**Background**

Laboratories that test workwear, sleepwear and cold-weather clothing need its insulation measured on a body that moves, because walking pumps air through the clothes. They need a walking thermal manikin: a life-size heated male figure, with its own stand, that walks on the spot in a climate chamber. We will build 12 a year for such laboratories. It is a premium instrument: accuracy comes before price, but tooling must suit the small number.

**Goals**

- Body size to ISO 15831: height 1.70 ± 0.15 m, skin 1.7 ± 0.3 m².
- At least 18 separately heated and measured skin zones, held at 34 °C within 0.2 K, with up to 250 W/m² available.
- 45 ± 2 double steps a minute. Step length 630 ± 100 mm at the toe and 530 ± 100 mm at the wrist, with shorter steps down to 450 mm for trials.
- Walks in up to 10 kg of clothing.
- Can also sit on an ordinary chair, with the walking gear disconnected.
- Friction inside the walking figure adds no more than 5 W.

**Constraints**

- Chamber 2.4 m high, free floor 2.5 x 1.5 m, 10 to 35 °C, damp air.
- The stand comes apart into pieces no longer than 1.2 m.
- Figure under 25 kg, everything under 100 kg.
- Runs 8 hours a day.
- Drive from a 230 V single-phase socket. Heating and data from the laboratory's existing supply unit: 24 V, 600 W, RS-485.
- Fingers must not reach the drive, and there must be a stop button.
- The maker is a small instrument builder with assembly, wiring and a general workshop, and the usual suppliers of castings, composites, printed parts, machining, sheet metal, mouldings, springs, circuit boards and standard components.

# The design

## Keeping the drive's heat out of the body

The measurement is the heat that the skin needs, so any other heat in the figure is an error. Motors in hips and shoulders would be compact, but the drive draws about 150 W, and a thirtieth of that already uses up the 5 W allowance. The figure therefore has no motor. It is pushed from outside.

Two levers rock behind it in opposite phase. The upper half of each pushes a hand and the lower half pushes the foot on the same side, so arm and leg swing oppositely, as in a real gait. One crank shaft with two wheels half a turn apart drives both, so the phase cannot drift. Two motors would need synchronising.

## Hanging 30 kg without covering the clothes

A 20 kg figure in 10 kg of clothing weighs 294 N. A rigid arm into the back would carry it, but would also press the garment flat. A 2.5 mm braided line needs only a small hole in a hood. It is knotted under a bridge in the pelvis, runs up through the torso and leaves at the crown. The neck turns about this line, so turning the head does not tilt the body.

A line alone lets the trunk swing and twist. Two steel stays, bonded into a yoke at the waist, make a stiff wishbone hinged to the drive cage. Seen from above they aim at the line, so they resist twist by bending. I estimate 20 N m of twist at the longest stride, fully dressed. That is 10 N m on each 8 mm rod: 10,000 / 50.3 mm³ = 199 MPa, about its fatigue limit where the yoke grips it. A 7 mm rod would see 297 MPa.

## A skin that is its own thermometer

Heaters inside the shell with separate sensors would be easy to wire. But at 300 W/m², 4 mm of nylon drops 300 x 0.004 / 0.24 = 5 K, against an allowance of 0.2 K. So nickel wire is wound on the outside, under filler and paint, and its resistance gives the skin temperature.

There are 22 zones over 1.6 m². Each has its own wire and pitch, so that all give 325 W/m² at 23.2 V. On for 93% of the time, that is 302 W/m² and about 490 W. Three identical eight-channel boards in the torso serve them. The most loaded carries 0.577 m² x 302 / 23.2 = 7.5 A, behind an 8 A fuse.

The 13 shell designs are sintered in PA12 with 4 mm walls, thicker in the face. Laminating moulds for every one would not pay at 12 bodies a year. Torso and lower leg exceed the build box, so each is two sections bonded on internal flanges.

## Joints that run free, hold, or give way

**Hips and shoulders** follow the rods. Two acetal discs face each other round a hollow stainless spindle, pulled together by a coil spring of 5 mm wire with about 670 N. Sliding directly on each other, they would rub with 670 x 0.2 x 0.045 = 6 N m, or 6 W a hip. Needle thrust bearings cut this to about 0.2 N m. The spring lets a limb tip when it is forced sideways: a hip at 670 x 0.045 = 30 N m.

The hip axis points out, down and forward. Turned 105° about it, the thigh lies level, about 10° outward, which suits a chair. The shin would then slant about 50° inward, so the knee's upper spigot can turn 50° each way in the thigh, and a set screw locks it.

**Elbows** keep their angle. Disc springs press two lapped acetal half-balls together for about 7 N m. **Knees** rub on a stainless ring with about 3 N m and follow the foot rod. Leads run through spindles and balls and part at a plug in each joint.

## Setting the stride from outside the guard

The crank throw is 40 mm. Each connecting rod drives a pin clamped in a slot of the lever's disc, 70 to 122 mm from the axle. The lever swings asin(40/70) = 35° to asin(40/122) = 19° each way. With the foot rod at 600 mm, its pin travels 685 to 393 mm, for strides of about 720 to 400 mm. An adjustable crank would do the same, but inside the cage. Here a star knob on the outer face does it.

Hand rods clamp anywhere along the upper lever. At a 690 mm stride, 600 mm up gives about 530 mm at the wrist.

## One gear motor at 45 steps

A 90 W, 1340 rpm motor on a 30:1 worm gives 44.7 rpm, one turn per double step. Its output is 0.64 x 30 x 0.65 = 12.5 N m continuous and 26 N m peak. The dressed figure asks an estimated 7 N m on average and 13 N m at its peak.

At rated torque a connecting rod pushes with 12.5 / 0.04 = 312 N. That acts 41 mm outside the cheek plate that holds the fixed 20 mm axle: 12.8 N m, or 16 MPa. Each lever hub runs on two 6804 bearings.

The foot rod is 6 mm steel and buckles near 220 N, against the 40 N the leg asks. In aluminium it would buckle near 75 N. The hand rod is aluminium, since an arm asks only about 10 N. Foot rods and stays have high-misalignment rod ends; the gait tilts those of the foot rods by up to 21°, of 25°.

## A stand that comes apart

Slot profile suits this volume: bars are sawn and drilled, and most brackets can be shifted at assembly. A welded frame would be cheaper in material but needs a fixture, and its mast would be one 2.1 m piece.

The 40 x 80 mast stands with its 80 mm side fore and aft and is spliced at 1068 mm. At the boom root the load makes 294 x 0.52 = 153 N m. Even without the gusset, the upper core screw would see 153 / 0.06 = 2.6 kN. The floor legs reach about 960 mm forward, well past the line at 560 mm.

An 80 x 160 column carries gearbox and axle, so the connecting-rod forces close within it. Round it stands a cage with clear side panes and punched grilles. The drive discs close the round openings in the panes with a 3 mm gap.

## Controls and cables

An inverter sets the speed and counts steps from a proximity switch at the crank. The stop button drops a contactor, which stays off until restarted. Inverter, contactor and keypad have sealed housings with glands. Heating cables leave at the back of the waist, cross the cage and end in one plug.

## Putting it together and getting back in

Shells are wound and painted first. Each limb is built at the bench, plugged into the trunk and held by two screws from outside. Then come base, mast, boom, cage, stays, figure and finally the four push rods. For service, the figure is set down and its line untied from the ring. Two waist screws then free the torso, which lifts off along the line and exposes the boards.

## Check against the brief

- **Body:** 1.75 m and 1.6 m²: met.
- **Zones and power:** 22 zones, 302 W/m²: met. Holding 0.2 K: missed in air above 34 °C, as the figure can only heat; the buyer must say whether tests run there. In cooler air: to be tested. The boards must correct for up to 0.4 mm of filler and paint over the wire, which drops 300 x 0.0004 / 0.24 = 0.5 K.
- **Pace:** 44.7 double steps a minute at rated torque. At 7 N m the motor slips less, and 50 Hz gives (1500 - 160 x 7 / 12.5) / 30 = 47, so the dial is set to about 48 Hz by the step count: met.
- **Step length:** about 400 to 720 mm: met.
- **Wrist travel:** met with both hand pins about 600 mm up, which gives about 480 mm at a 630 mm stride and 530 mm at 690 mm. The left pin, as set at 450 mm, gives only about 400 mm even at 690 mm and must be moved up for standard tests.
- **10 kg of clothing:** met for drive torque. At the longest stride the hip moment peaks at an estimated 37 N m, so the spring gives briefly, and the stays reach their fatigue limit with no reserve: their life there is to be tested. The inverter is therefore to be capped at 50 Hz. The hip springs must press with about 1000 N, a fifth above the 37 / 0.045 = 820 N that the estimate asks. The stays must be 10 mm thick, which takes a thicker yoke: 10,000 / 98.2 mm³ = 102 MPa.
- **Sitting:** hip 105°, knee bent 90° and twisted 50°: met.
- **Friction heat:** about 4 W, mostly from the knees: to be tested.
- **Room:** 2.12 m high, about 1.9 x 1.21 m without the supply cable: met.
- **Longest stand piece:** 1068 mm: met.
- **Mass:** figure about 20 kg, all 75 to 85 kg: met by estimate, to be weighed.
- **Supplies:** 490 W of 600 W, and 230 V: met.
- **8-hour duty, cold and damp:** to be tested, above all elbow friction, which creep will lower. The mains inlet box is not sealed and must be.
- **Fingers:** met at the panels, whose 10 mm square holes ask 25 mm and have about 50 mm. Missed at the discs: up to 52 mm of each 10.5 mm wide stride slot stays open, and the connecting rod passes about 30 mm behind it, where ISO 13857 asks 100 mm. The slots need a cover.
- **Stop button:** missed as drawn: there is one, but it is reachable from one side only, between the moving push rods. Three are needed instead: one on each side of the mast, above the levers and clear of the hoisting cord, and one outside the chamber, beside the start button.
- **Cost:** not costed.

Two points stay open. Levers and limbs swing in the open, so people must keep clear. A switch on the chamber door must drop the contactor, and the start button and keypad must move outside that door; each laboratory then has some wiring to do. One-piece garments, and jackets that hang below the waist, need a slit at the back of the waist for stays and cables; the laboratories must still be asked whether they can accept it.

The model below still lacks the slot covers, the sealed inlet box, the new stop buttons, the door switch, the start button and keypad outside the door, the thicker stays and the stronger hip springs. No manikin may be released without them and the 50 Hz cap.

design.py (build123d, millimetres) builds the pieces and their assembly, and ends with product, the parts list, where each made piece names the folder of its shop programs. Its other words: bodies: what moves as one, the first standing still; joins: how the copies of a body hold; joints: a tree, each at 0 in the pose drawn; stops: copies that meet at the end of a range; loops: pins that close a linkage; couples: gears, screws, belts and cables; cables: drawn only; order: each copy with the way it comes from, and how far; show: about six seconds of the product at work; carries: the load of its use; yearly: how many are made in a year; spec: the ratings, loads, sizes and flows of such a product; drives: what moves each axis; tools: tool points with their payload; unit: two parts of one bought reducer or screw. Part 1 of 4:

FILE: design.py
"""Walking thermal manikin in its lever stand. The mast stands on the origin, the figure faces -x, and its left side is -y."""

import functools
import math
from bisect import bisect
from collections import defaultdict, namedtuple
from itertools import accumulate, groupby

from build123d import *


LEFT, RIGHT = SIDES = (-1, 1)

# ---- The figure, standing on its soles
FIGURE_X, FIGURE_Z = -560, 107  # where it hangs
WALL = 4
CROWN_Z, NECK_Z, SHOULDER_Z, WAIST_Z, HIP_Z = 1750, 1506, 1415, 1068, 928
RIB_Z = 1240  # bonded seam of the torso, which is taller than the build box
NECK_X, NECK_LEAN = -2, 12  # the head leans, but turns about the upright line that the figure hangs by; its seam is level
SHOULDER_Y, HIP_X, HIP_Y = 160.5, -10, 88
HIP_DOWN, HIP_FORWARD = 27, 21  # the hip axis points out, down and forward
UPPER_ARM, FOREARM, THIGH, ANKLE, SOLE = 275, 208, 437, 416, 491
ELBOW_OUT, KNEE_OUT = 60, 12  # ball centres, outward of shoulder and hip
SEAM = 0.5  # half the gap between shells that turn on each other

# Sections of the shells: height, front, back, the two sides, fullness (2 is an ellipse), and the widest line
HEAD_ROWS = [(-16, -56, 61, -57, 57, 2, 0), (0, -57, 57, -56, 56, 2, 0), (15, -63, 52, -55, 55, 2, -4), (26, -76, 49, -55, 55, 2, -8), (34, -99, 48, -56, 56, 2, -12), (42, -115, 48, -58, 58, 2, -18),
             (54, -118, 49, -61, 61, 2.1, -24), (85, -111, 61, -68, 68, 2.2, -23), (110, -105, 73, -72, 72, 2.3, -13), (140, -99, 81, -76, 76, 2.3, -3),
             (165, -95, 82, -77, 77, 2.3, 3), (190, -91, 75, -74, 74, 2.2, 3), (212, -82, 60, -64, 64, 2.1, -2), (230, -64, 39, -47, 47, 2, -8),
             (241, -42, 18, -27, 27, 2, -11), (246, -19, -3, -7, 7, 2, -11)]  # along the leaning head
# Features of the face: place across and height, spread across and in height, rise
FACE = {"bridge": (0, 140, 8, 15, 10), "tip": (0, 121, 10, 12, 21), "wings": (14, 115, 6, 7, 10), "upper lip": (0, 97, 19, 6, 9), "mouth": (0, 87, 21, 4, -7),
        "lower lip": (0, 78, 16, 6, 9), "chin": (0, 53, 20, 9, 3), "brows": (28, 170, 24, 7, 4), "sockets": (31, 156, 18, 9, -10), "eyes": (31, 152, 11, 5, 6),
        "cheekbones": (48, 128, 16, 15, 4)}
JAW = {"hollow behind the jaw": (-8, 50, 18, 24, -5), "hollow under the jaw": (-42, 24, 22, 12, -4), "cheek": (-68, 92, 20, 20, -2)}
FACE_WALL, JAW_WALL = 12, 10
EAR_AT, EAR_TURN = (-2, -71, 102), (0, 18, -24)
EAR_ROWS = [(-33, -5, -1, -2, 2), (-28, -11, 6, -6, 7), (-12, -15, 12, -8, 10), (8, -18, 18, -8, 10), (24, -14, 15, -7, 8), (32, -3, 4, -3, 3)]
CONCHA_ROWS = [(-18, -5, -2, -10, -8), (-12, -9, 4, -14, -5), (4, -11, 10, -15, -4), (18, -8, 9, -14, -5), (24, -1, 2, -10, -8)]
TORSO_ROWS = [(WAIST_Z, -103, 77, -131, 131, 2.3, -8), (1120, -112, 77, -134, 134, 2.4, -12), (1180, -117, 83, -139, 139, 2.4, -12), (1250, -118, 90, -146, 146, 2.4, -10),
              (1320, -117, 96, -153, 153, 2.4, -6), (1362, -114, 97, -161, 161, 2.4, -2), (1390, -111, 96, -171, 171, 2.4, 0), (1420, -101, 91, -177, 177, 2.4, 0),
              (1450, -87, 81, -173, 173, 2.4, 0), (1467, -76, 74, -158, 158, 2.3, 0), (1482, -68, 68, -118, 118, 2.1, 0), (1494, -64, 63, -78, 78, 2, 0),
              (1506, -64, 59, -58, 58, 2, 0), (1524, -64, 54, -54, 54, 2, 0)]
PELVIS_ROWS = [(840, -44, 24, -50, 50, 2.4, 0), (846, -60, 50, -95, 95, 2.4, 5), (860, -76, 73, -135, 135, 2.4, 15), (893, -92, 94, -165, 165, 2.4, 25),
               (928, -102, 102, -168, 168, 2.4, 25), (973, -107, 96, -149, 149, 2.3, 15), (1018, -107, 85, -131, 131, 2.2, 2), (WAIST_Z, -103, 77, -131, 131, 2.3, -8)]
# Left limbs, hanging from their upper joints
UPPER_ARM_ROWS = [(-244.5, -25, 25, -85, -35), (-236, -35, 34, -95, -25), (-222, -42, 39, -100, -20), (-180, -46, 42, -102, -17), (-110, -50, 45, -101, -9),
                  (-60, -53, 48, -98, -1), (-30, -54, 51, -92, 22), (0, -53, 52, -80, 48), (25, -46, 46, -62, 46), (43, -31, 31, -36, 36), (52, -10, 10, -8, 22)]
FOREARM_ROWS = [(-FOREARM + SEAM, -28, 28, -27, 27), (-180, -29, 29, -27, 27), (-125, -32, 32, -31, 31), (-80, -35, 35, -34, 34), (-48, -37, 37, -36, 36),
                (-37, -33, 33, -33, 33), (-30.5, -25, 25, -25, 25)]
HAND_ROWS = [(-174, -8, 20, 17, 27, 2.2), (-168, -24, 35, 8, 30, 2.4), (-155, -33, 45, -3, 30, 2.6), (-135, -36, 50, -15, 27, 2.7), (-114, -38, 51, -21, 24, 2.7),
             (-106, -45, 51, -22, 24, 2.7), (-94, -52, 52, -24, 25, 2.6), (-62, -51, 51, -26, 27, 2.5), (-36, -45, 44, -27, 27, 2.3), (-15, -33, 33, -27, 27, 2),
             (-SEAM, -28, 28, -27, 27, 2)]
THIGH_ROWS = [(-397.5, -33, 33, -45, 21), (-388, -46, 44, -57, 33), (-365, -58, 55, -66, 42), (-290, -70, 65, -76, 51), (-180, -82, 71, -86, 59), (-100, -88, 72, -90, 60),
              (-50, -91, 78, -91, 68), (0, -91, 86, -90, 85), (40, -85, 80, -82, 85), (70, -67, 59, -63, 70), (91, -30, 18, -35, 30)]
LEG_ROWS = [(-SOLE, -150, 60, -30, 30, 3, -90), (-486, -182, 67, -39, 39, 3, -100), (-476, -200, 71, -43, 43, 3, -105), (-466, -196, 70, -43, 43, 3, -100),
            (-454, -172, 66, -42, 42, 2.8, -80), (-440, -132, 60, -40, 40, 2.6, -50), (-428, -96, 54, -38, 38, 2.4, -22), (-ANKLE, -68, 49, -37, 37, 2.2, -6),
            (-398, -50, 45, -37, 37, 2, 0), (-370, -44, 45, -38, 38, 2, 0), (-290, -46, 52, -44, 44, 2, 2), (-180, -50, 56, -50, 50, 2, 3), (-110, -51, 56, -52, 52, 2, 2),
            (-64, -51, 52, -51, 51, 2, 0), (-48, -44, 45, -44, 44, 2, 0), (-39.5, -33, 33, -33, 33, 2, 0)]
SHOE_ROWS = [(-508, -214, 78, -48, 48, 3, -105), (-494, -221, 82, -52, 52, 3, -105), (-476, -222, 81, -52, 52, 3, -105), (-462, -215, 78, -51, 51, 3, -100),
             (-450, -196, 75, -50, 50, 2.9, -85), (-438, -160, 71, -48, 48, 2.7, -60), (-424, -124, 66, -46, 46, 2.5, -35), (-404, -92, 61, -45, 45, 2.3, -12),
             (-385, -70, 57, -44, 44, 2.1, -2), (-368, -56, 55, -44, 44, 2, 0)]
SHOE_WELT = [(-230, -468), (-190, -481), (-130, -489), (-40, -488), (90, -486)]  # top of the sole, seen from the side
SHOE_TREAD = [(-230, -480), (-190, -496), (-130, -506), (-40, -507), (90, -505)]
SHOE_COLLAR = [(-50, -360), (-42, -386), (-20, -404), (10, -410), (38, -399), (64, -384)]
SHOE_GRIP, TREAD_PITCH, LACE_D, LACE_R, LACE_SPAN = 0.3, 32, 4, 30, 50  # the lace draws the upper tight on the foot
BOW = [(-70, 0, -384), (-92, 10, -378), (-98, 26, -352), (-74, 24, -344), (-66, 6, -368), (-66, 2, -380)]  # one loop of the lace
LACES = [(-69, -384), (-82, -396), (-96, -407), (-113, -418), (-133, -427)]
EAR_STEP, FACE_STEP, HAND_STEP, LEG_STEP = 5, 5, 7, 9

# ---- The heated skin
# Nickel wire is wound on the outside of each shell, over all of its skin, then filled with resin and painted. It heats, and its resistance is the skin's temperature. It is drawn as a plain layer
MAT_GAP, MAT, MAT_GRAMS = 0.2, 0.6, 1000  # resin bed; wire, filler and paint; a square metre of both
FLUX, RAIL, NICKEL, LEAD_HOLE = 325, 23.2, 0.08, 4  # watts on each square metre; volts at a board under full load; ohms of a metre of 1 mm2 at 34 C
FRONT, BACK, OUTSIDE, INSIDE = 180, 0, 270, 90
Zone = namedtuple("Zone", "area wire strands rows lead_z lead_turn")  # square metres; the wire, and how many lie in parallel; where the leads pass the shell
ZONES = {"Face": Zone(0.061, 0.315, 1, HEAD_ROWS, 190, FRONT), "Skull": Zone(0.065, 0.355, 1, HEAD_ROWS, 140, BACK),
         "Chest": Zone(0.109, 0.28, 2, TORSO_ROWS, 1340, FRONT), "Upper back": Zone(0.109, 0.28, 2, TORSO_ROWS, 1340, BACK),
         "Belly": Zone(0.067, 0.355, 1, TORSO_ROWS, 1200, FRONT), "Lower back": Zone(0.065, 0.355, 1, TORSO_ROWS, 1200, BACK),
         "Groin": Zone(0.046, 0.25, 1, PELVIS_ROWS, 1000, FRONT), "Seat": Zone(0.069, 0.355, 1, PELVIS_ROWS, 1000, BACK),
         "Upper arm": Zone(0.079, 0.2, 2, UPPER_ARM_ROWS, -130, OUTSIDE), "Forearm": Zone(0.036, 0.2, 1, FOREARM_ROWS, -130, FRONT),
         "Hand": Zone(0.04, 0.2, 1, HAND_ROWS, -64, INSIDE), "Upper thigh": Zone(0.081, 0.2, 2, THIGH_ROWS, -70, OUTSIDE),
         "Lower thigh": Zone(0.099, 0.25, 2, THIGH_ROWS, -200, OUTSIDE), "Shin": Zone(0.116, 0.315, 2, LEG_ROWS, -200, FRONT), "Foot": Zone(0.061, 0.315, 1, LEG_ROWS, -436, BACK)}
WINDINGS = {"Head": ["Face", "Skull"], "Torso": ["Chest", "Upper back", "Belly", "Lower back"], "Pelvis": ["Groin", "Seat"], "Upper arm": ["Upper arm"], "Forearm": ["Forearm"],
            "Hand": ["Hand"], "Thigh": ["Upper thigh", "Lower thigh"], "Shin": ["Shin", "Foot"]}

# ---- Inside the figure
PRINT_PLAY = 0.4  # on diameter, between a printed socket and its spigot
Ball = namedtuple("Ball", "r spigot length key_z bore sleeve screw washer washer_t seat hub channel stop_r pin pin_length pin_out shim_bore spring")
DiscSpring = namedtuple("DiscSpring", "series d bore t fitted newtons grams count")  # DIN 2093; newtons as fitted; how many stand in series at each end of the pivot
# Each ball is two lapped halves. The knee rubs with 3 N m and follows its rod. The elbow holds 7 N m, three times the dressed forearm's weight;
# its six springs are pressed by 1.2 in all
KNEE = Ball(48, 56, 80, 57, 12, 10, 6, 24, 3, 38, 11, 28, 37, 8, 24, 6, 17, DiscSpring("C", 20, 10.2, 0.5, 0.75, 240, 0.91, 1))
ELBOW = Ball(36, 40, 62, 48, 10, 8, 5, 18, 2.5, 27, 8, 19, 27, 6, 20, 5, 12, DiscSpring("A", 16, 8.2, 0.9, 1.05, 790, 1.05, 3))
KNEE_RING, KNEE_RING_PLAY, KNEE_LAP = (85, 93, 1), 0.4, 0.2  # the knee's halves rub on a stainless ring, and stand back from each other
SHIM_T = 1  # DIN 988, picked in steps of 0.1 to give the springs their fitted height
BEND, STOP_PIN_AT, LAP_PLAY, RUNNING, SLEEVE_THREAD = 90, 135, 0.5, 0.06, 13
TWIST, TWIST_LOCK_Z, TWIST_LOCK_TURN, TWIST_LOCK_SEAT = 100, 67.5, 30, 46  # a set screw at the back of the thigh locks the twist
PIN_GRIP = 0.1  # steel stop pins in acetal
Swivel = namedtuple("Swivel", "d half bore key_z turn")
NECK_SWIVEL, WRIST_SWIVEL = Swivel(56, 32, 16, 14, 120), Swivel(32, 25, 8, 10, 180)
Key = namedtuple("Key", "d length head depth")
SWIVEL_KEY, BALL_KEY = Key(4, 8, 7, 9.5), Key(6, 14, 10, 16.5)  # the head of a cap screw is the key of each spigot
PLUGS = {"Limb plug": (12, 8), "Joint plug": (10, 4), "Wrist plug": (8, 2)}  # hole and poles; they part the leads at each joint
PLUG_LENGTH, PLUG_BARBS, PLUG_RAMP, PLUG_PLAY, PLUG_GRIP, NECK_PLUG_X = 16, (3, 7, 11), 1.5, 0.1, 0.3, -17
CORD, RING_GROOVE, RING_DEPTH, RING_FROM_END = 2.5, 3.4, 1.9, 6  # friction O-rings
# A hip or shoulder is built onto its limb at the bench and plugged into the trunk. It runs on two needle bearings with 0.2 N m, and so adds no heat to the body.
Thrust = namedtuple("Thrust", "bore d cage grams")  # needle cage AXK between two washers AS
LARGE_THRUST, SMALL_THRUST, THRUST_WASHER = Thrust(70, 95, 4, 110), Thrust(20, 35, 2, 15), 1
BACKING = (21, 37, 3)  # a plain washer spreads the spring's load on the small bearing
Discs = namedtuple("Discs", "d stop_r low high bearing screw_turn")  # the travel from hanging straight; the two screws from the top
HIP, SHOULDER = Discs(130, 56, -40, 105, LARGE_THRUST, 120), Discs(84, 34, -100, 200, SMALL_THRUST, 60)
TRUNK_DISC_T, LIMB_DISC_T, TRUNK_PAD, LIMB_PAD, TRUNK_HOLE = 18, 8, 23, 22, 53
DISC_PCD, DISC_SCREW, DISC_SINK, DISC_PIN, DISC_PIN_OUT = 48, (5, 20), 0.5, (8, 28), 5
RIM_SCREW, RIM_SCREW_Z, RIM_SCREW_SEAT, RIM_THREAD = (4, 16), -11, 6, 11.5  # they hold a disc in the trunk, from outside
TIP_ANGLE, TIP_LAND, TIP_PLAY = 8, 3, 0.3  # the bore of a trunk disc flares, so that a limb that is forced sideways tips against its spring
SPINDLE_D, SPINDLE_BORE, SPINDLE_FLANGE, SPINDLE_FLANGE_T, SPINDLE_END, SPINDLE_PLAY = 20, 12, 60, 4, 80, 0.1
SPINDLE_THREAD, SPINDLE_PITCH, SPINDLE_RUN_OUT, SPINDLE_NUT = 17, 1, 2, (28, 8.7)  # the nut clamps the washer to a shoulder, which sets the spring
SPRING_D, SPRING_WIRE, SPRING_FITTED, SPRING_FREE, SPRING_COILS, SPRING_WASHER = 37, 5, 34, 46, 3, (17, 50, 3)  # it keeps a hip shut in the gait; ends ground
FLANGE_T, RIB_OPENING, RIB_X = 6, (76, 108), -12  # bulkheads of the bonded seams
ANKLE_OPENING, ANKLE_X = (36, 24), -6
COLLAR, COLLAR_X, COLLAR_H, COLLAR_WALL, DECK_T = (70, 112), -8, 32, 6, 8  # the pelvis carries the torso on a collar
WAIST_SCREW, WAIST_SCREW_UP, WAIST_NOTCH = (4, 16), 20, (30, 16)
WAIST_CABLES, CABLE_GRIP = [(10, 1073, 4), (10, 1078, 4), (5.5, 1075, 4), (-6, 1076, 3)], (51, 54.5, 74)  # across, height, diameter; inner end, flange and outer end
BRIDGE_W, BRIDGE_H, LINE_D, LINE_STOP = 18, 24, 2.5, (10, 14)  # the line is knotted under a bush in a bridge across the top of the pelvis
TAIL_X, PROBE_X, PROBE, PROBE_PLAY, PROBE_HOLE = -24, -44, (12, 6, 10), 0.1, (-30, 4)
RING_Z, RING_D, RING_WIRE = 1944, 48, 4
STAY_AT, HEEL_AT, HAND_PIN_AT = (78, 1057), (70, -472), (6, 26, -115)
STAY_PAD, HEEL_PAD, PAD_DEPTH, HAND_BOSS = (19, 68, 2), (30, 40, 10), 18, 16  # height, width and corner of the flat seats
HEEL_POST_TURN, HEEL_EYE_TURN = 25, 29  # keep both balls of a foot rod within 21 degrees of tilt, of the 25 that they are made for
BOARD, BOARD_T, BOARD_Z, BOARD_HOLES = (130, 90), 1.6, 1165, (120, 80)
ZONE_SOCKET, SUPPLY_SOCKET = ((0, 48), (28, 26, 8)), ((-14, -48), (8, 26, 8))  # middle and size with its plug
BUS_SOCKET, PROBE_SOCKET = ((14, -45), (10, 16, 6)), ((40, 45), (8, 16, 6))
BOARD_PEGS = [(-8.35, 40.8), (8.35, 40.8), (-14, -40.8)]  # of the Micro-Fit 3.0 headers
CARRIER_T, CARRIER_X, CARRIER_FOOT, CARRIER_R, CARRIER_WINDOW, CARRIER_SCREW_Y = 2, -12, 22, 2, (60, 30, 28), 50
CARRIER_FOOT_HOLES = [(-CARRIER_SCREW_Y, 4.5), (0, 8), (CARRIER_SCREW_Y, 4.5)]  # the bridge keeps the line clear of the middle one
STANDOFFS = (10, 15, 15)

CLEARANCES = {4: 4.5, 5: 5.5, 6: 6.6}
PITCHES, TAP_SPARE = {3: 0.5, 4: 0.7, 5: 0.8, 6: 1, 8: 1.25, 10: 1.5}, 3  # pitches drilled beyond a blind thread

# ---- The stand, of 40 mm profile with slot 8
MODULE, CORE_D, CORNER_R, SKIN = 40, 6.8, 4, 3
SLOT = [(4.1, 0), (4.1, 4.5), (10, 4.5), (10, 8), (5.8, 12.2)]  # half a slot: across and depth
LIP, CORE_THREAD, ACCESS_D, CAP_T, CAP_PEG = 4.5, 20, 7, 3, 7
SPLICE_Z, BOOM_Z, BOOM_LENGTH, GUSSET, GUSSET_WALL, GUSSET_SCREW = 1068, 2040, 575, 80, 6, 45
MAST_TOP = BOOM_Z + 2 * MODULE
SPLICE, SPLICE_ROWS, SPLICE_SINK = (80, 80, 10), 60, (15, 4.5)
LEG_ANGLE, LEG_ROOT, LEG_LENGTH, BEAM_LENGTH, BRACE_X = 30, (-51, 42), 1050, 280, -292
WEDGE_BACK, WEDGE_SEAT, WEDGE_LEG_SEAT, WEDGE_SINK = (4, 46), 10, 15, 14
BRACE_PLATE_T, BRACE_SCREW, BEAM_SCREW_X = 6, 60, -300
COLUMN_X, CAGE_X, CAGE_LENGTH, CAGE_WIDTH, CAGE_H = 42, 82, 420, 280, 880
COLUMN_BACK = COLUMN_X + 4 * MODULE
POST_Y = (CAGE_WIDTH - MODULE) / 2
LINK, LINK_HOLES, LINK_Z, LINK_SPACER = (74, 40, 5), (20, 62), (265, 805), (16, 8.5)
GUARD_H, GUARD_LAP, SEAL_LAP, SEAL_T, SEAL_SHOW, GLASS_T, GRILLE_T = CAGE_H - CAP_T - 2 * MODULE, 8, 12.8, 8.9, 3, 4, 2
GRILLE_HOLE, GRILLE_PITCH, GLASS_OPENING = 10, 15, 280
TOP_PLAY, TOP_GRID, TOP_GRID_X, TOP_SEAL_LAP = 0.5, (16, 12), 42, 9.5  # the top grille lies in the slots of the side bars, round the column
BARREL, BARREL_AT, BARREL_PLAY, CORE_CLEAR = (14, 20), 18, 0.2, (8.5, 32)  # the side bars' screws go into barrel nuts
SHEAVE_R, SHEAVE_Z, CORD_D, CORD_Y, CLEAT_Z, FITTING_HOLES = 10, 2022, 3, -27.5, 1425, 44
RIVET_NUT = (6, 10, 6.9, 0.5)  # M4 with a reduced head: body, its length, head, its height
FITTING_FACE = MODULE / 2 + RIVET_NUT[3]

# ---- The drive
AXLE_X, AXLE_Z, CRANK_X, CRANK_Z = CAGE_X + CAGE_LENGTH / 2, 675, 250, 240
THROW, ROCKER_R, ROCKER_ANGLE, CONROD, CRANK_BALL_Y, ROCKER_BALL_Y = 40, 73, -18.5, 428, 84, 91  # the angle is the slot's with the lever upright
GEAR_RATIO, GEAR_CENTRES, GEAR_HALF, GEAR_FOOT, GEAR_FOOT_T, GEAR_HOLES, GEAR_SHAFT = 30, 30, 31.5, 38, 8, (66, 50), 14  # worm gearbox size 30
MOTOR_D, MOTOR_FLANGE, MOTOR_COWL, MOTOR_TOP = 100, 55, 135, 205  # frame 56 B14; heights above the output shaft
MOTOR_GLAND = (61, 16, 151)  # off the axis, across, height
MOTOR_PLATE, MOTOR_PLATE_ROWS = (80, 170, 10), 140
CRANK_D, CRANK_FACE, CRANK_T, CRANK_HUB, CRANK_DISH = 96, 66, 16, 30, (64, 44, 5)
SHAFT_HALF, SHAFT_PLAY, KEY_W, KEY_DEEP, KEY_PROUD, KEY_Y, KEY_LENGTH = 60, 0.02, 5, 3, 2.3, 46, 20  # keys DIN 6885 A
KEYWAY_W, SHAFT_WASHER = KEY_W + 0.06, (22, 3)  # D10 in the hubs
CHEEK, CHEEK_X, CHEEK_SCREWS = (278, 80, 10), 126, ((142, 182), 50)
SENSOR, SENSOR_Y, SENSOR_GAP = (12, 45), 96, 2  # it sees the head of a crank pin's screw, whatever the stride
SENSOR_BRACKET, SENSOR_SCREWS = (24, 44, 70), (14, 28)  # foot, width, height; from the upright, and apart
AXLE_D, BEARING, SPACER_D, SPACER_BORE, AXLE_PLAY = 20, (20, 32, 7), 24, 20.2, 0.02  # bearings 6804
BEARING_SEAT = BEARING[1] - 0.02  # N7
DISC_D, DISC_T, DISC_Y, DISC_SLOT = 290, 12, 137, (70, 122, 10.5)  # strides of 720 to 400; the disc runs 3 from the guard, too near for a finger
HUB_D, HUB_FLANGE, HUB_FLANGE_T, HUB_LENGTH, HUB_BORE, HUB_PCD = 48, 75, 6, 38, 29, 62
HUB_OUT = DISC_Y + HUB_FLANGE_T
ROCKER_PIN, ROCKER_FLAT = (48, 5, 20, 11), 15  # flange, its thickness, body, nose; the flat clears the guard at the shortest stride
GUIDE_BUSH, GUIDE_AT = (4.2, 10, 8), 19  # it runs in the slot, and keeps the rocker pin from turning with the knob
LEVER_W, LEVER_FROM, HAND_LEVER_TO, FOOT_LEVER_TO, LEVER_SCREWS, LEVER_LIP = 20, 39, 680, 660, (54, 123), 3
LEVER_SLOT = [(3.1, 0), (3.1, 3), (5.8, 3), (5.8, 7), (3.6, 9.2)]
LEVER_BLOCK_H, LEVER_BLOCK_TO = 30, 138  # leaves a finger 27 between lever and cage
LEVER_DOWELS, DOWEL, LEVER_DOWEL_DEPTH = (46, 131), (6, 50), 4  # they carry the torque from disc to lever, 280 N each
LEVER_BACK = DISC_Y + LEVER_BLOCK_H
LEVER_FACE, LEVER_SWING = LEVER_BACK + LEVER_W, 37
WEIGHT_R, WEIGHT_D, WEIGHT_LENGTH, WEIGHT_RINGS, WEIGHT_RING = 665, 50, 44, (16, 34), (48, 8)
HAND_PIN_R, FOOT_PIN_R = {LEFT: 450, RIGHT: 585}, 600  # each pin is set along the slot of its lever; from 480 up, a wrist swings 430 or more
HAND_ROD, FOOT_ROD = 985, 760
RodEnd = namedtuple("RodEnd", "kind d bore ball width eye eye_w reach thread neck flats nut collar", defaults=(0,))
M6_END, M8_END = RodEnd("Rod end", 6, 6, 12.7, 9, 18, 6.75, 30, 12, 10, 11, 3), RodEnd("Rod end", 8, 8, 15.88, 12, 22, 9, 36, 16, 12.5, 14, 4)
WIDE_END = RodEnd("Wide rod end", 6, 6, 15.88, 19, 22, 8, 30, 12, 10, 11, 3, 8.4)  # its ball is necked on both sides, for the foot rods
STAY_END = RodEnd("Wide rod end", 8, 6, 15.88, 19, 22, 8, 36, 16, 12.5, 14, 4, 8.4)  # the same eye on an M8 shank, for the stays
ROD_SPARE, ROD_THREAD = 2, 25  # thread left in a rod end, and cut on each end of a rod
ROD_SPACER, CRANK_SPACER = (12, 9, 6.2, 8), (14, 11, 8.2, 12)  # foot, nose, bore, length
STAY_SPACER = (22, 10, *ROD_SPACER[2:])  # its foot spans the slot of the side bar
Tee = namedtuple("Tee", "t foot foot_t stem length pin pin_d screws screw_d lean")  # a stem with a cross hole, on a foot that two screws hold and clock
ROD_POST, WAIST_BRACKET = Tee(12, 36, 5, 12, 34, 26, 6, 13, 4, 5), Tee(15, 64, 8, 24, 39, 31, 6, 22, 6, 0)
# Two stays and their yoke are one stiff wishbone, hinged to waist and cage. It holds the trunk against swinging and turning.
STAY_FOOT_X, STAY_SPREAD, STAY_ROOT, STAY_BORE = 232, 8, 16, STAY_END.d + 0.1  # seen from above, the stays aim at the line that the figure hangs by
YOKE, YOKE_NOSE, YOKE_FORK = (44, 60, 15), 8, (12, 24.3)
YOKE_SCREW = (10, 4.5, WAIST_BRACKET.pin_d - 0.03, 5, 9.5)  # shoulder screw ISO 7379, greased, in reamed holes: head, its height, shoulder, thread, its length
INVERTER, INVERTER_Z, CONTACTOR, CONTACTOR_Z = (72, 120, 120), 762, (70, 84, 75), 560  # each in a sealed housing
KEYPAD, KEYPAD_Z, ROOM_PROBE, ROOM_PROBE_Z, PROBE_STEM = (70, 110, 24), 1500, (56, 50, 28), 1700, (6, 90)  # on the far side of the mast, above the levers
GLAND, TOP_LEAD = (16, 14), (221.5, 7.5)  # diameter and length; where the keypad's cable passes the top grille
# The glands of each unit: on its top (1), underside (-1) or right side (0), how far up that side, and how far out from the wall
GLANDS = {"Inverter": {"sensor": (-1, 0, 22), "mains": (-1, 0, 44), "motor": (-1, 0, 66), "keypad": (1, 0, 22)},
          "Contactor": {"mains": (0, -18, 30), "coil": (0, 12, 30), "inverter": (1, 0, 44)}, "Keypad": {"inverter": (-1, 0, 12)}, "Room probe": {"bus": (-1, 0, 14)}}
BOX_Y, STOP_Z, START_Z, INLET_Z, BOX_W, BOX_H, LONG_BOX, BOX_HOLES = 100, 760, 560, 185, 68, 53, 110, 54  # on the far side
EARTH_Z, POST_EARTH_Z, CONTACT_WASHER = 470, 80, (5.1, 16, 1.2)
LEAD_Y, GROMMET = 85, (6.5, 12, 1.5)  # bore, lip and its thickness
BOX_LEADS = {"Stop box": (1, -1), "Start box": (2, 0), "Inlet box": (1, 0, -1)}  # the rows of the grille that each box's cables take
SUPPLY_PLUG_AT = (980, -40, 0)

CRANK_ANGLE = 75.5
ELBOW_BEND, KNEE_BEND = {LEFT: 28, RIGHT: 34}, {LEFT: 22, RIGHT: 1}


def solve(error, low, high):
    """Where between low and high the error passes through zero."""
    rising = error(high) > error(low)
    for _ in range(50):
        middle = (low + high) / 2
        low, high = (low, middle) if (error(middle) > 0) == rising else (middle, high)
    return middle


def polar(radius, degrees):
    return radius * math.cos(math.radians(degrees)), radius * math.sin(math.radians(degrees))


def hip_axis(side):
    level, down = polar(1, HIP_DOWN)
    out, forward = polar(level, HIP_FORWARD)
    return Vector(-forward, side * out, -down)


# ---- Sculpted solids
def filled(row):
    return (*row[:5], row[5] if len(row) > 5 else 2, row[6] if len(row) > 6 else (row[1] + row[2]) / 2)


def spaced(rows, step, low=None, high=None):
    """Rows at even steps between two heights, on curves that pass through the given rows and never overshoot them."""
    rows = [filled(row) for row in rows]
    steps = [math.hypot(b[0] - a[0], max(abs(v - u) for u, v in zip(a[1:5], b[1:5]))) for a, b in zip(rows, rows[1:])]
    rates = [[(v - u) / h for u, v in zip(a, b)] for a, b, h in zip(rows, rows[1:], steps)]
    slopes = [rates[0], *([2 * p * q / (p + q) if p * q > 0 else 0 for p, q in zip(a, b)] for a, b in zip(rates, rates[1:])), rates[-1]]
    run = [0, *accumulate(steps)]

    def row_at(s):
        k = min(bisect(run, s), len(steps)) - 1
        t, h = (s - run[k]) / steps[k], steps[k]
        return tuple((1 + 2 * t) * (1 - t) ** 2 * a + t * (1 - t) ** 2 * h * p + t * t * (3 - 2 * t) * b + t * t * (t - 1) * h * q
                     for a, b, p, q in zip(rows[k], rows[k + 1], slopes[k], slopes[k + 1]))

    start, end = (default if z is None else solve(lambda s: row_at(s)[0] - z, 0, run[-1]) for z, default in ((low, 0), (high, run[-1])))
    count = max(round((end - start) / step), 4)
    return [row_at(start + (end - start) * k / count) for k in range(count + 1)]


@functools.cache
def finely(rows):
    return spaced(rows, 1)


def inset(rows, wall, low, high):
    """The rows of the room that a wall leaves inside a body, between two heights."""
    fine, room = finely(tuple(rows)), []
    for z, *_, fullness, widest in spaced(rows, 4, low, high):
        near = [(row, math.sqrt(wall ** 2 - (row[0] - z) ** 2)) for row in fine if abs(row[0] - z) < wall]
        room.append((z, max(r[1] + g for r, g in near), min(r[2] - g for r, g in near), max(r[3] + g for r, g in near), min(r[4] - g for r, g in near), fullness, widest))
    return room


def section(row, turns, relief=None):
    """Points round a body at the row's height."""
    z, front, back, left, right, fullness, widest = row
    points = []
    for turn in turns:
        c, s = math.cos(turn), math.sin(turn)
        r = (abs(c) ** fullness + abs(s) ** fullness) ** (-1 / fullness)
        point = Vector(widest + r * c * (back - widest if c > 0 else widest - front), (left + right) / 2 + r * s * (right - left) / 2, z)
        points.append(relief(point) if relief else point)
    return points


def grown(rings, depth):
    """The rings of a body that is thicker all round. The first and the last stay flat."""
    for k, points in enumerate(rings):
        lower, upper, end = rings[max(k - 1, 0)], rings[min(k + 1, len(rings) - 1)], (k == len(rings) - 1) - (k == 0)
        ways = [(points[(j + 1) % len(points)] - points[j - 1]).cross(upper[j] - lower[j]).normalized() for j in range(len(points))]
        if end:
            ways = [Vector(way.X, way.Y, 0) / (1 + end * way.Z) + Vector(0, 0, end) for way in ways]
        yield [at + way * depth for at, way in zip(points, ways)]


def body(rows, step=12, relief=None, grow=0):
    """A smooth solid through the rows. With a relief, the curves' points crowd toward the front."""
    count, crowd = (56, 0.66) if relief else (20, 0)
    turns = [t + crowd * math.sin(t) for t in (2 * math.pi * k / count for k in range(2, count + 2))]
    rings = [section(row, turns, relief) for row in spaced(rows, step)]
    return Solid.make_loft([Wire([Edge.make_spline(points, periodic=True, parameters=[*turns, turns[0] + 2 * math.pi])]) for points in (grown(rings, grow) if grow else rings)])


def room(rows, low, high, wall=WALL, step=12):
    return body(inset(rows, wall, low, high), step=step)


def face_relief(point):
    """Moves a point of the plain head out or in by the features of face and jaw."""
    def rise(features, across, paired):
        return sum(h * math.exp(-((across - way * u) / du) ** 2 - ((point.Z - z) / dz) ** 2)
                   for u, z, du, dz, h in features.values() for way in (SIDES if paired and u else (1,)))

    forward = min(max((EAR_AT[0] - point.X) / 50 - 0.4, 0), 1)
    return point + Vector(-forward * rise(FACE, point.Y, True), math.tanh(point.Y / 25) * rise(JAW, point.X, False), 0)


def beyond(plane, start=0):
    """All that lies more than start above a plane."""
    return Solid.make_box(900, 900, 600, Plane(plane.from_local_coords((-450, -450, start)), plane.x_dir, plane.z_dir))


def above(z):
    return beyond(Plane.XY.offset(z))


def below(z):
    return beyond(-Plane.XY.offset(z))


# ---- Common features
def aim(at, z, x=None):
    """A place with its z along one way, and its x as near to another as may be."""
    z = Vector(z).normalized()
    x = Vector(x or ((0, 0, 1) if abs(z.Z) < 0.95 else (1, 0, 0)))
    return Plane(Vector(at), x - z * x.dot(z), z).location


def round_bar(d, start, end, mode=Mode.ADD):
    with Locations((0, 0, (start + end) / 2)):
        Cylinder(d / 2, abs(end - start), mode=mode)


def hole(d, start, end):
    round_bar(d, start, end, Mode.SUBTRACT)


def tapped(d, start, end):
    """A blind thread, and the core hole that goes on beyond it."""
    hole(d, start, end)
    hole(d - PITCHES[d], end, end + math.copysign(TAP_SPARE * PITCHES[d], end - start))


def block(x, y, z, mode=Mode.ADD):
    with Locations((sum(x) / 2, sum(y) / 2, sum(z) / 2)):
        Box(abs(x[1] - x[0]), abs(y[1] - y[0]), abs(z[1] - z[0]), mode=mode)


def oval(half_sizes, x, low, high, grow=0.0, mode=Mode.ADD):
    with BuildSketch(Plane.XY.offset(low)) as outline:
        with Locations((x, 0)):
            Ellipse(half_sizes[0] + grow, half_sizes[1] + grow)
    extrude(outline.sketch, amount=high - low, mode=mode)


def arc_slot(plane, radius, start, span, width, depth):
    with BuildSketch(plane) as slot:
        with BuildLine(mode=Mode.PRIVATE) as path:
            CenterArc((0, 0), radius, start, span)
        SlotArc(path.wire(), width)
    extrude(slot.sketch, amount=depth, dir=-plane.z_dir, mode=Mode.SUBTRACT)


def turned(outline):
    """A piece turned about z from its half section."""
    with BuildPart() as piece:
        with BuildSketch(Plane.XZ):
            with BuildLine():
                Polyline(*outline, close=True)
            make_face()
        revolve(axis=Axis.Z)
    return piece.part


def chamfered(d, low, high, edge=0.5):
    """The outside of a plain turned piece, from the low end up."""
    return [(d / 2 - edge, low), (d / 2, low + edge), (d / 2, high - edge), (d / 2 - edge, high)]


def bored(outside, bore):
    return [(bore / 2, outside[0][1]), *outside, (bore / 2, outside[-1][1])]


def mirrored(shape):
    with BuildPart() as piece:
        add(shape)
        mirror(about=Plane.XZ, mode=Mode.REPLACE)
    return piece.part


# ---- Seats in the shells
NECK = Pos(0, 0, NECK_Z)
HEAD = aim((NECK_X, 0, NECK_Z), (-polar(1, NECK_LEAN)[1], 0, polar(1, NECK_LEAN)[0]), (1, 0, 0))
NECK_IN_HEAD = HEAD.inverse() * NECK
FLIP, ACROSS = Rot(180, 0, 0), aim((0, 0, 0), (0, 1, 0), (1, 0, 0))
DISC_HOLES = [polar(DISC_PCD / 2, 60 + 120 * k) for k in range(3)]


def shoulder_seat(side):
    return aim((0, side * SHOULDER_Y, SHOULDER_Z), (0, side, 0))


def hip_seat(side):
    return aim((HIP_X, side * HIP_Y, HIP_Z), hip_axis(side))


def limb_seat(face, side):
    """The disc in a limb is clocked so that its stop pin stands mid-groove in mid-travel."""
    return aim((0, 0, 0), hip_axis(side) if face is HIP else (0, side, 0)) * Rot(0, 0, -side * (face.low + face.high) / 2)


def ball_seat(ball, at, lower=False):
    """The place of a ball's half. An elbow bends the other way from a knee."""
    return Pos(*at) * Rot(0, 0, 180 if ball is ELBOW else 0) * (FLIP if lower else Location())


def line_hole(x):
    """Where an upright line passes through the crown, in the head's coordinates."""
    return HEAD.inverse() * Pos(x, 0, CROWN_Z)


def lead_place(name):
    """Where a zone's leads come up through the shell; z points out."""
    zone = ZONES[name]
    row = spaced(zone.rows, 1, zone.lead_z, zone.lead_z + 1)[0]
    return aim(section(row, [math.radians(zone.lead_turn)])[0], (*polar(1, zone.lead_turn), 0))


def lead_holes(*names):
    with Locations(*map(lead_place, names)):
        hole(LEAD_HOLE, -FACE_WALL - WALL, 3)


def key_hole(place, key, key_z):
    with Locations(place * aim((0, 0, key_z), (1, 0, 0))):
        hole(key.head + PRINT_PLAY, 0, 90)


def socket(place, d, mouth, length, key, key_z, turn=0):
    """The bore for a spigot, with a lead-in, a shoulder, a hole for its key screw and, if it turns, the arc that the key runs in."""
    half = key.head / 2 + PRINT_PLAY / 4
    key_hole(place, key, key_z)
    with Locations(place):
        hole(d + PRINT_PLAY, mouth - 2, length + PRINT_PLAY / 2)
        hole(d - 6, length, length + 2 * WALL)
        with Locations((0, 0, mouth)):
            Cone(d / 2 + 1.5, d / 2 - 0.5, 2, mode=Mode.SUBTRACT)
        if turn:
            with Locations(Pos(0, 0, key_z) * Rot(0, 0, -turn / 2)):
                Cylinder(d / 2 + key.d + 1, 2 * half, arc_size=turn, align=(None, None, Align.CENTER), mode=Mode.SUBTRACT)
            for way in SIDES:
                with Locations(aim((0, 0, key_z), (*polar(1, way * turn / 2), 0))):
                    block((-half, half), (-half, half), (0, d / 2 + key.d + 0.6), Mode.SUBTRACT)


def swivel_socket(place, swivel, turning):
    socket(place if turning else place * FLIP, swivel.d, SEAM, swivel.half, SWIVEL_KEY, swivel.key_z, swivel.turn if turning else 0)


def ball_socket(place, ball, mouth, turn=0):
    socket(place, ball.spigot, mouth, ball.length, BALL_KEY, ball.key_z, turn)


def insert_hole(d, length):
    """For a heat-set insert, down from z = 0, with room for the screw's tip."""
    hole(d + 1, -length, 0)
    hole(d + 0.4, -length - 5, 0)


def pad(seat, face, start, end):
    return seat * Pos(0, 0, start) * Solid.make_cylinder(face.d / 2 + WALL, end - start)


def rim_screw_places(seat, face):
    """On the rim of a trunk disc; z points away from its axis."""
    return [seat * Rot(0, 0, way * face.screw_turn) * aim((face.d / 2, 0, RIM_SCREW_Z), (1, 0, 0)) for way in SIDES]


def rim_screw_sinks(seat, face):
    with Locations(*rim_screw_places(seat, face)):
        hole(CAP_HEADS[RIM_SCREW[0]] + PRINT_PLAY, RIM_SCREW_SEAT, 60)


def around_trunk_disc(seat, face):
    """What stays solid in the trunk at a hip or shoulder: the flat wall, the pad, and a boss for each screw."""
    bosses = [place * Pos(0, 0, -WALL) * Solid.make_cylinder(2 * RIM_SCREW[0], 60) for place in rim_screw_places(seat, face)]
    return [beyond(Plane(seat), -SEAM - WALL), pad(seat, face, -TRUNK_PAD, 0), *bosses]


def trunk_disc_seat(seat, face):
    with Locations(seat):
        hole(face.d + PRINT_PLAY, -SEAM - TRUNK_DISC_T, 1)
        hole(TRUNK_HOLE, -TRUNK_PAD - 1, 0)
        with Locations((0, 0, -SEAM)):
            Cone(face.d / 2 - 0.5, face.d / 2 + 1.5, 2, mode=Mode.SUBTRACT)
    with Locations(*rim_screw_places(seat, face)):
        hole(RIM_SCREW[0] + 0.5, -1, RIM_SCREW_SEAT)
    rim_screw_sinks(seat, face)


def flat_seat(place, sizes, start, end, mode=Mode.ADD, grow=0.0):
    """For a bracket that is screwed to a shell."""
    with BuildSketch(Plane(place).offset(start)) as outline:
        RectangleRounded(sizes[0] + 2 * grow, sizes[1] + 2 * grow, sizes[2] + grow)
    extrude(outline.sketch, amount=end - start, mode=mode)


def tee_screws(place, tee):
    return [place * Pos(way * tee.screws, 0, 0) for way in SIDES]


def limb_disc_seat(seat, face):
    floor = LIMB_DISC_T + SPINDLE_FLANGE_T
    with Locations(seat):
        hole(face.d + PRINT_PLAY, -1, LIMB_DISC_T + 0.2)
        hole(SPINDLE_FLANGE + PRINT_PLAY, 0, floor)
        hole(SPINDLE_D, 0, LIMB_PAD + 1)
        with Locations((face.stop_r, 0, 0)):  # the stop pin bears in the shell too
            hole(DISC_PIN[0] + PRINT_PLAY / 2, 0, DISC_PIN[1] - DISC_PIN_OUT + 0.5)
        with Locations(*[Pos(*at, floor) * FLIP for at in DISC_HOLES]):
            insert_hole(DISC_SCREW[0], 8)


# ---- Shells
HEAD_ROOM = [(z, front + FACE_WALL - WALL, back, left + jaw, right - jaw, *rest)
             for z, front, back, left, right, *rest in HEAD_ROWS[:-1] for jaw in [(JAW_WALL - WALL) * (z < EAR_AT[2])]]
HEAD_ROOM_TOP, HEAD_ROOM_STEP = 232, 7
KNEE_AT, ELBOW_AT = (0, -KNEE_OUT, -THIGH), (0, -ELBOW_OUT, -UPPER_ARM)
KNEE_MOUTH, ELBOW_MOUTH = -LEG_ROWS[-1][0], -FOREARM_ROWS[-1][0]
WRIST = Pos(0, 0, -FOREARM) * FLIP
THIGH_LAID = {side: Rot(-side * 35, -25, 0) for side in SIDES}


TWIST_LOCK = Rot(0, 0, TWIST_LOCK_TURN) * aim((KNEE.spigot / 2, 0, TWIST_LOCK_Z), (1, 0, 0))  # on the left knee's spigot
WAIST, HEEL = aim((STAY_AT[0], 0, STAY_AT[1]), (1, 0, 0)), aim((HEEL_AT[0], 0, HEEL_AT[1]), (1, 0, 0))
WAIST_SEAT = WAIST * Rot(0, 0, 90)
HEEL_SEATS = {side: HEEL * Rot(0, 0, -side * (90 + HEEL_POST_TURN)) for side in SIDES}


def both_ears(ear):
    left = ear.moved(Location(EAR_AT, EAR_TURN))
    return [left, left.mirror(Plane.XZ)]


def crown_holes():
    with Locations(line_hole(0), line_hole(TAIL_X)):
        hole(2 * LINE_D + 1, -45, 5)
    with Locations(line_hole(PROBE_X)):
        hole(PROBE[0] + PROBE_PLAY, -PROBE[2], PROBE[1])


def make_head():
    with BuildPart() as ear:
        add(body(EAR_ROWS, step=EAR_STEP))
        add(body(CONCHA_ROWS, step=EAR_STEP), mode=Mode.SUBTRACT)
    with BuildPart() as head:
        add(body(HEAD_ROWS, step=FACE_STEP, relief=face_relief))
        add(beyond(Plane(NECK_IN_HEAD * FLIP), -SEAM), mode=Mode.SUBTRACT)
        add(both_ears(ear.part))
        add(room(HEAD_ROOM, NECK_SWIVEL.half + 2 * WALL, HEAD_ROOM_TOP, step=HEAD_ROOM_STEP), mode=Mode.SUBTRACT)
        swivel_socket(NECK_IN_HEAD, NECK_SWIVEL, True)
        with Locations(NECK_IN_HEAD):
            hole(NECK_SWIVEL.d - 6, NECK_SWIVEL.half, NECK_SWIVEL.half + 4 * WALL)
        crown_holes()
        lead_holes("Face", "Skull")
    return head.part


def torso_seams():
    return [beyond(Plane(seat), -SEAM) for seat in (NECK, shoulder_seat(LEFT), shoulder_seat(RIGHT))]


def make_chest():
    with BuildPart() as chest:
        add(body(TORSO_ROWS))
        add([below(RIB_Z), *torso_seams()], mode=Mode.SUBTRACT)
        inside = room(TORSO_ROWS, RIB_Z + FLANGE_T, NECK_Z - 24) - beyond(Plane(NECK), -NECK_SWIVEL.half - WALL)
        for side in SIDES:
            inside -= around_trunk_disc(shoulder_seat(side), SHOULDER)
        add(inside, mode=Mode.SUBTRACT)
        oval(RIB_OPENING, RIB_X, RIB_Z - 1, RIB_Z + FLANGE_T + 1, 0.1, Mode.SUBTRACT)
        for side in SIDES:
            trunk_disc_seat(shoulder_seat(side), SHOULDER)
        swivel_socket(NECK, NECK_SWIVEL, False)
        lead_holes("Chest", "Upper back")
    return chest.part


def waist_screw_place(side):
    return aim((COLLAR_X, side * COLLAR[1], WAIST_Z + WAIST_SCREW_UP), (0, side, 0))


def waist_openings():
    """For the heads of the two screws, and for the cables."""
    with Locations(*map(waist_screw_place, SIDES)):
        hole(CAP_HEADS[WAIST_SCREW[0]] + PRINT_PLAY, WAIST_SCREW[1] - 8, 30)
    block((40, 90), (-WAIST_NOTCH[0] / 2, WAIST_NOTCH[0] / 2), (WAIST_Z - 1, WAIST_Z + WAIST_NOTCH[1]), Mode.SUBTRACT)


def make_abdomen():
    with BuildPart() as abdomen:
        add(body(TORSO_ROWS))
        add(above(RIB_Z), mode=Mode.SUBTRACT)
        add(room(TORSO_ROWS, WAIST_Z + COLLAR_H, RIB_Z - FLANGE_T), mode=Mode.SUBTRACT)
        oval(RIB_OPENING, RIB_X, RIB_Z, RIB_Z + FLANGE_T)
        oval(RIB_OPENING, RIB_X, RIB_Z - FLANGE_T - 1, RIB_Z + FLANGE_T, -4, Mode.SUBTRACT)
        oval(COLLAR, COLLAR_X, WAIST_Z - 1, WAIST_Z + COLLAR_H + 1, PRINT_PLAY / 2, Mode.SUBTRACT)
        with Locations(*map(waist_screw_place, SIDES)):
            hole(4.5, -2, 30)
        waist_openings()
        lead_holes("Belly", "Lower back")
    return abdomen.part


def hip_seams():
    return [beyond(Plane(hip_seat(side)), -SEAM) for side in SIDES]


def probe_hole():
    with Locations((PROBE_HOLE[0], 0, PELVIS_ROWS[0][0])):
        hole(PROBE_HOLE[1], -2, 3 * WALL)


def make_pelvis():
    with BuildPart() as pelvis:
        add(body(PELVIS_ROWS))
        add(hip_seams(), mode=Mode.SUBTRACT)
        inside = room(PELVIS_ROWS, PELVIS_ROWS[0][0] + 2 * WALL, WAIST_Z - DECK_T)
        for side in SIDES:
            inside -= around_trunk_disc(hip_seat(side), HIP)
        add(inside, mode=Mode.SUBTRACT)
        oval(COLLAR, COLLAR_X, WAIST_Z, WAIST_Z + COLLAR_H)
        oval(COLLAR, COLLAR_X, WAIST_Z - DECK_T - 1, WAIST_Z + COLLAR_H, -COLLAR_WALL, Mode.SUBTRACT)
        block((-BRIDGE_W / 2, BRIDGE_W / 2), (-COLLAR[1] - 2, COLLAR[1] + 2), (WAIST_Z - BRIDGE_H, WAIST_Z))
        block((CARRIER_X, 0), (-BOARD[0] / 2, BOARD[0] / 2), (WAIST_Z - DECK_T, WAIST_Z))
        with Locations((0, 0, WAIST_Z)):
            hole(LINE_D + 1.5, -BRIDGE_H, 0)
            with Locations(*[(0, side * CARRIER_SCREW_Y, 0) for side in SIDES]):
                insert_hole(4, 8)
        with Locations(*map(waist_screw_place, SIDES)):
            round_bar(14, -14, -1)
            insert_hole(WAIST_SCREW[0], 8)
        block((40, 90), (-WAIST_NOTCH[0] / 2, WAIST_NOTCH[0] / 2), (WAIST_Z, WAIST_Z + COLLAR_H), Mode.SUBTRACT)
        flat_seat(WAIST, STAY_PAD, -PAD_DEPTH, 0)
        flat_seat(WAIST, STAY_PAD, 0, 6, Mode.SUBTRACT)
        with Locations(*tee_screws(WAIST_SEAT, WAIST_BRACKET)):
            insert_hole(WAIST_BRACKET.screw_d, 10)
        probe_hole()
        for side in SIDES:
            trunk_disc_seat(hip_seat(side), HIP)
        lead_holes("Groin", "Seat")
    return pelvis.part


def limb(rows, face, room_top, ball, ball_place, mouth, turn=0):
    """A left upper arm or thigh: cut off at its joint face, with the seat of its disc and the socket of its ball."""
    seat = limb_seat(face, LEFT)
    with BuildPart() as shell:
        add(body(rows))
        add(beyond(Plane(seat), SEAM), mode=Mode.INTERSECT)
        inside = room(rows, ball_place.position.Z + ball.length + WALL, room_top) & beyond(Plane(seat), SEAM + WALL)
        add(inside - pad(seat, face, 0, LIMB_PAD), mode=Mode.SUBTRACT)
        limb_disc_seat(seat, face)
        ball_socket(ball_place, ball, mouth, turn)
        lead_holes(*WINDINGS["Thigh" if face is HIP else "Upper arm"])
        if turn:
            with Locations(ball_place * TWIST_LOCK):
                hole(6.4, -1, TWIST_LOCK_SEAT - ball.spigot / 2)
            twist_lock_sink()
            with Locations(ball_place * TWIST_LOCK * Pos(0, 0, TWIST_LOCK_SEAT - ball.spigot / 2)):
                insert_hole(6, 10)
    return shell.part


def twist_lock_sink():
    with Locations(ball_seat(KNEE, KNEE_AT) * TWIST_LOCK):
        hole(9, TWIST_LOCK_SEAT - KNEE.spigot / 2, 50)


@functools.cache
def make_left_upper_arm():
    return limb(UPPER_ARM_ROWS, SHOULDER, 24, ELBOW, ball_seat(ELBOW, ELBOW_AT), ELBOW_MOUTH)


def make_right_upper_arm():
    return mirrored(make_left_upper_arm())


@functools.cache
def make_left_thigh():
    """It lies along the diagonal of the build box, and so is sintered in one piece."""
    with BuildPart() as thigh:
        add(limb(THIGH_ROWS, HIP, 60, KNEE, ball_seat(KNEE, KNEE_AT), KNEE_MOUTH, TWIST).moved(THIGH_LAID[LEFT]))
    return thigh.part


def make_right_thigh():
    return mirrored(make_left_thigh())


def make_forearm():
    with BuildPart() as forearm:
        add(body(FOREARM_ROWS))
        add(room(FOREARM_ROWS, WRIST_SWIVEL.half + WALL - FOREARM, -ELBOW.length - WALL), mode=Mode.SUBTRACT)
        ball_socket(ball_seat(ELBOW, (0, 0, 0), lower=True), ELBOW, ELBOW_MOUTH)
        swivel_socket(WRIST, WRIST_SWIVEL, False)
        lead_holes("Forearm")
    return forearm.part


def hand_pin_place(side):
    x, out, z = HAND_PIN_AT
    return aim((x, side * out, z), (0, side, 0))


@functools.cache
def make_left_hand():
    with BuildPart() as hand:
        add(body(HAND_ROWS, step=HAND_STEP))
        add(room(HAND_ROWS, -152, -WRIST_SWIVEL.half - WALL, step=HAND_STEP), mode=Mode.SUBTRACT)
        with Locations(hand_pin_place(LEFT)):
            round_bar(HAND_BOSS, -PAD_DEPTH, 0)
            insert_hole(6, 10)
        swivel_socket(FLIP, WRIST_SWIVEL, True)
        lead_holes("Hand")
    return hand.part


def make_right_hand():
    return mirrored(make_left_hand())

def make_shin():
    with BuildPart() as shin:
        add(body(LEG_ROWS, step=LEG_STEP))
        add(below(-ANKLE), mode=Mode.SUBTRACT)
        add(room(LEG_ROWS, FLANGE_T - ANKLE, -KNEE.length - WALL), mode=Mode.SUBTRACT)
        oval(ANKLE_OPENING, ANKLE_X, -ANKLE - 1, FLANGE_T + 1 - ANKLE, 0.1, Mode.SUBTRACT)
        ball_socket(ball_seat(KNEE, (0, 0, 0), lower=True), KNEE, KNEE_MOUTH)
        lead_holes("Shin")
    return shin.part


def make_foot():
    """Its heel has the holes for a left and for a right post. Bonded to the shin; the two together are longer than the build box."""
    with BuildPart() as foot:
        add(body(LEG_ROWS, step=LEG_STEP))
        add(above(-ANKLE), mode=Mode.SUBTRACT)
        add(room(LEG_ROWS, WALL - SOLE, -ANKLE - FLANGE_T, step=LEG_STEP), mode=Mode.SUBTRACT)
        oval(ANKLE_OPENING, ANKLE_X, -ANKLE, FLANGE_T - ANKLE)
        oval(ANKLE_OPENING, ANKLE_X, -ANKLE - FLANGE_T - 1, FLANGE_T - ANKLE, -4, Mode.SUBTRACT)
        flat_seat(HEEL, HEEL_PAD, -PAD_DEPTH, 0)
        flat_seat(HEEL, HEEL_PAD, 0, 6, Mode.SUBTRACT)
        with Locations(*[place for seat in HEEL_SEATS.values() for place in tee_screws(seat, ROD_POST)]):
            insert_hole(ROD_POST.screw_d, 8)
        lead_holes("Foot")
    return foot.part


def side_band(lower, upper):
    """What lies between two lines seen from the side."""
    with BuildSketch(Plane.XZ) as band:
        with BuildLine():
            for line in (lower, upper):
                Spline(*line)
            Line(lower[0], upper[0])
            Line(lower[-1], upper[-1])
        make_face()
    return band.sketch


@functools.cache
def shoe_last():
    with BuildPart() as shoe:
        add(body(SHOE_ROWS))
        add(body([row for row in LEG_ROWS if row[0] < -SOLE / 2], step=LEG_STEP, grow=MAT_GAP + MAT - SHOE_GRIP), mode=Mode.SUBTRACT)
        flat_seat(HEEL, HEEL_PAD, -PAD_DEPTH, 20, Mode.SUBTRACT, 1)
    return shoe.part


def make_shoe_upper():
    with BuildPart() as upper:
        add(shoe_last())
        extrude(side_band(SHOE_WELT, [(-230, -340), (90, -340)]), amount=80, both=True, mode=Mode.INTERSECT)
        extrude(side_band(SHOE_COLLAR, [(SHOE_COLLAR[0][0], -350), (SHOE_COLLAR[-1][0], -350)]), amount=80, both=True, mode=Mode.SUBTRACT)
        for x, z in LACES:
            with Locations(Pos(x + LACE_R, 0, z)):
                Torus(LACE_R, LACE_D / 2, major_angle=2 * LACE_SPAN, align=None, rotation=(0, 0, 180 - LACE_SPAN))
    return upper.part


def make_shoe_sole():
    with BuildPart() as sole:
        add(shoe_last())
        extrude(side_band(SHOE_TREAD, SHOE_WELT), amount=80, both=True, mode=Mode.INTERSECT)
        for x in range(-150, 70, TREAD_PITCH):
            block((x - 1, x + 1), (-60, 60), (-520, -497), Mode.SUBTRACT)
    return sole.part


# ---- Windings: one layer on each part of the body, which holds the wires of its zones
def zone_ohms(name):
    return RAIL ** 2 / (FLUX * ZONES[name].area)


def winding_area(name):
    return sum(ZONES[zone].area for zone in WINDINGS[name])


def wire_pitch(name):
    """From turn to turn, so that the wire that gives the zone its ohms covers it evenly."""
    zone = ZONES[name]
    metres = zone_ohms(name) * math.pi / 4 * (zone.wire * zone.strands) ** 2 / NICKEL
    return 1000 * zone.area / metres


def wound(rows, seams, **loft):
    """The layer over a body, cut back at its seams."""
    add(body(rows, grow=MAT_GAP + MAT, **loft))
    add(seams, mode=Mode.SUBTRACT)
    add(body(rows, grow=MAT_GAP, **loft), mode=Mode.SUBTRACT)


def make_head_winding():
    with BuildPart() as layer:
        wound(HEAD_ROWS, beyond(Plane(NECK_IN_HEAD * FLIP), -SEAM), step=FACE_STEP, relief=face_relief)
        add(both_ears(body(EAR_ROWS, step=EAR_STEP, grow=MAT_GAP)), mode=Mode.SUBTRACT)
        crown_holes()
        key_hole(NECK_IN_HEAD, SWIVEL_KEY, NECK_SWIVEL.key_z)
    return layer.part


def make_torso_winding():
    """It covers the bonded seam of chest and abdomen."""
    with BuildPart() as layer:
        wound(TORSO_ROWS, [below(WAIST_Z + SEAM), *torso_seams()])
        key_hole(NECK * FLIP, SWIVEL_KEY, NECK_SWIVEL.key_z)
        waist_openings()
        for side in SIDES:
            rim_screw_sinks(shoulder_seat(side), SHOULDER)
    return layer.part


def make_pelvis_winding():
    with BuildPart() as layer:
        wound(PELVIS_ROWS, [above(WAIST_Z - SEAM), *hip_seams()])
        flat_seat(WAIST, STAY_PAD, -PAD_DEPTH, 6, Mode.SUBTRACT, MAT_GAP)
        probe_hole()
        for side in SIDES:
            rim_screw_sinks(hip_seat(side), HIP)
    return layer.part


@functools.cache
def make_left_upper_arm_winding():
    with BuildPart() as layer:
        wound(UPPER_ARM_ROWS, [beyond(Plane(limb_seat(SHOULDER, LEFT) * FLIP), -SEAM), below(ELBOW_MOUTH + SEAM - UPPER_ARM)])
        key_hole(ball_seat(ELBOW, ELBOW_AT), BALL_KEY, ELBOW.key_z)
    return layer.part


def make_right_upper_arm_winding():
    return mirrored(make_left_upper_arm_winding())


def make_forearm_winding():
    with BuildPart() as layer:
        wound(FOREARM_ROWS, [above(-ELBOW_MOUTH - SEAM), below(2 * SEAM - FOREARM)])
        key_hole(ball_seat(ELBOW, (0, 0, 0), lower=True), BALL_KEY, ELBOW.key_z)
        key_hole(WRIST * FLIP, SWIVEL_KEY, WRIST_SWIVEL.key_z)
    return layer.part


@functools.cache
def make_left_hand_winding():
    with BuildPart() as layer:
        wound(HAND_ROWS, above(-2 * SEAM), step=HAND_STEP)
        key_hole(FLIP, SWIVEL_KEY, WRIST_SWIVEL.key_z)
        with Locations(hand_pin_place(LEFT)):
            hole(HAND_BOSS + 2 * MAT_GAP, -PAD_DEPTH, 2)
    return layer.part


def make_right_hand_winding():
    return mirrored(make_left_hand_winding())


@functools.cache
def make_left_thigh_winding():
    with BuildPart() as layer:
        wound(THIGH_ROWS, [beyond(Plane(limb_seat(HIP, LEFT) * FLIP), -SEAM), below(KNEE_MOUTH + SEAM - THIGH)])
        key_hole(ball_seat(KNEE, KNEE_AT), BALL_KEY, KNEE.key_z)
        twist_lock_sink()
    return layer.part


def make_right_thigh_winding():
    return mirrored(make_left_thigh_winding())


def make_shin_winding():
    """It goes on over the bonded seam and round the foot."""
    with BuildPart() as layer:
        wound(LEG_ROWS, above(-KNEE_MOUTH - SEAM), step=LEG_STEP)
        key_hole(ball_seat(KNEE, (0, 0, 0), lower=True), BALL_KEY, KNEE.key_z)
        flat_seat(HEEL, HEEL_PAD, -PAD_DEPTH, 6, Mode.SUBTRACT, MAT_GAP)
    return layer.part


# ---- Joints of the figure
def ring_groove(d, end):
    z = end - RING_FROM_END
    return [(d / 2, z - RING_GROOVE / 2), (d / 2 - RING_DEPTH, z - RING_GROOVE / 2), (d / 2 - RING_DEPTH, z + RING_GROOVE / 2), (d / 2, z + RING_GROOVE / 2)]


def key_thread(key, d, z):
    with Locations(aim((d / 2, 0, z), (1, 0, 0))):
        tapped(key.d, 1, -key.depth)


def ball_neck(ball):
    return math.sqrt(ball.r ** 2 - (ball.spigot / 2) ** 2)
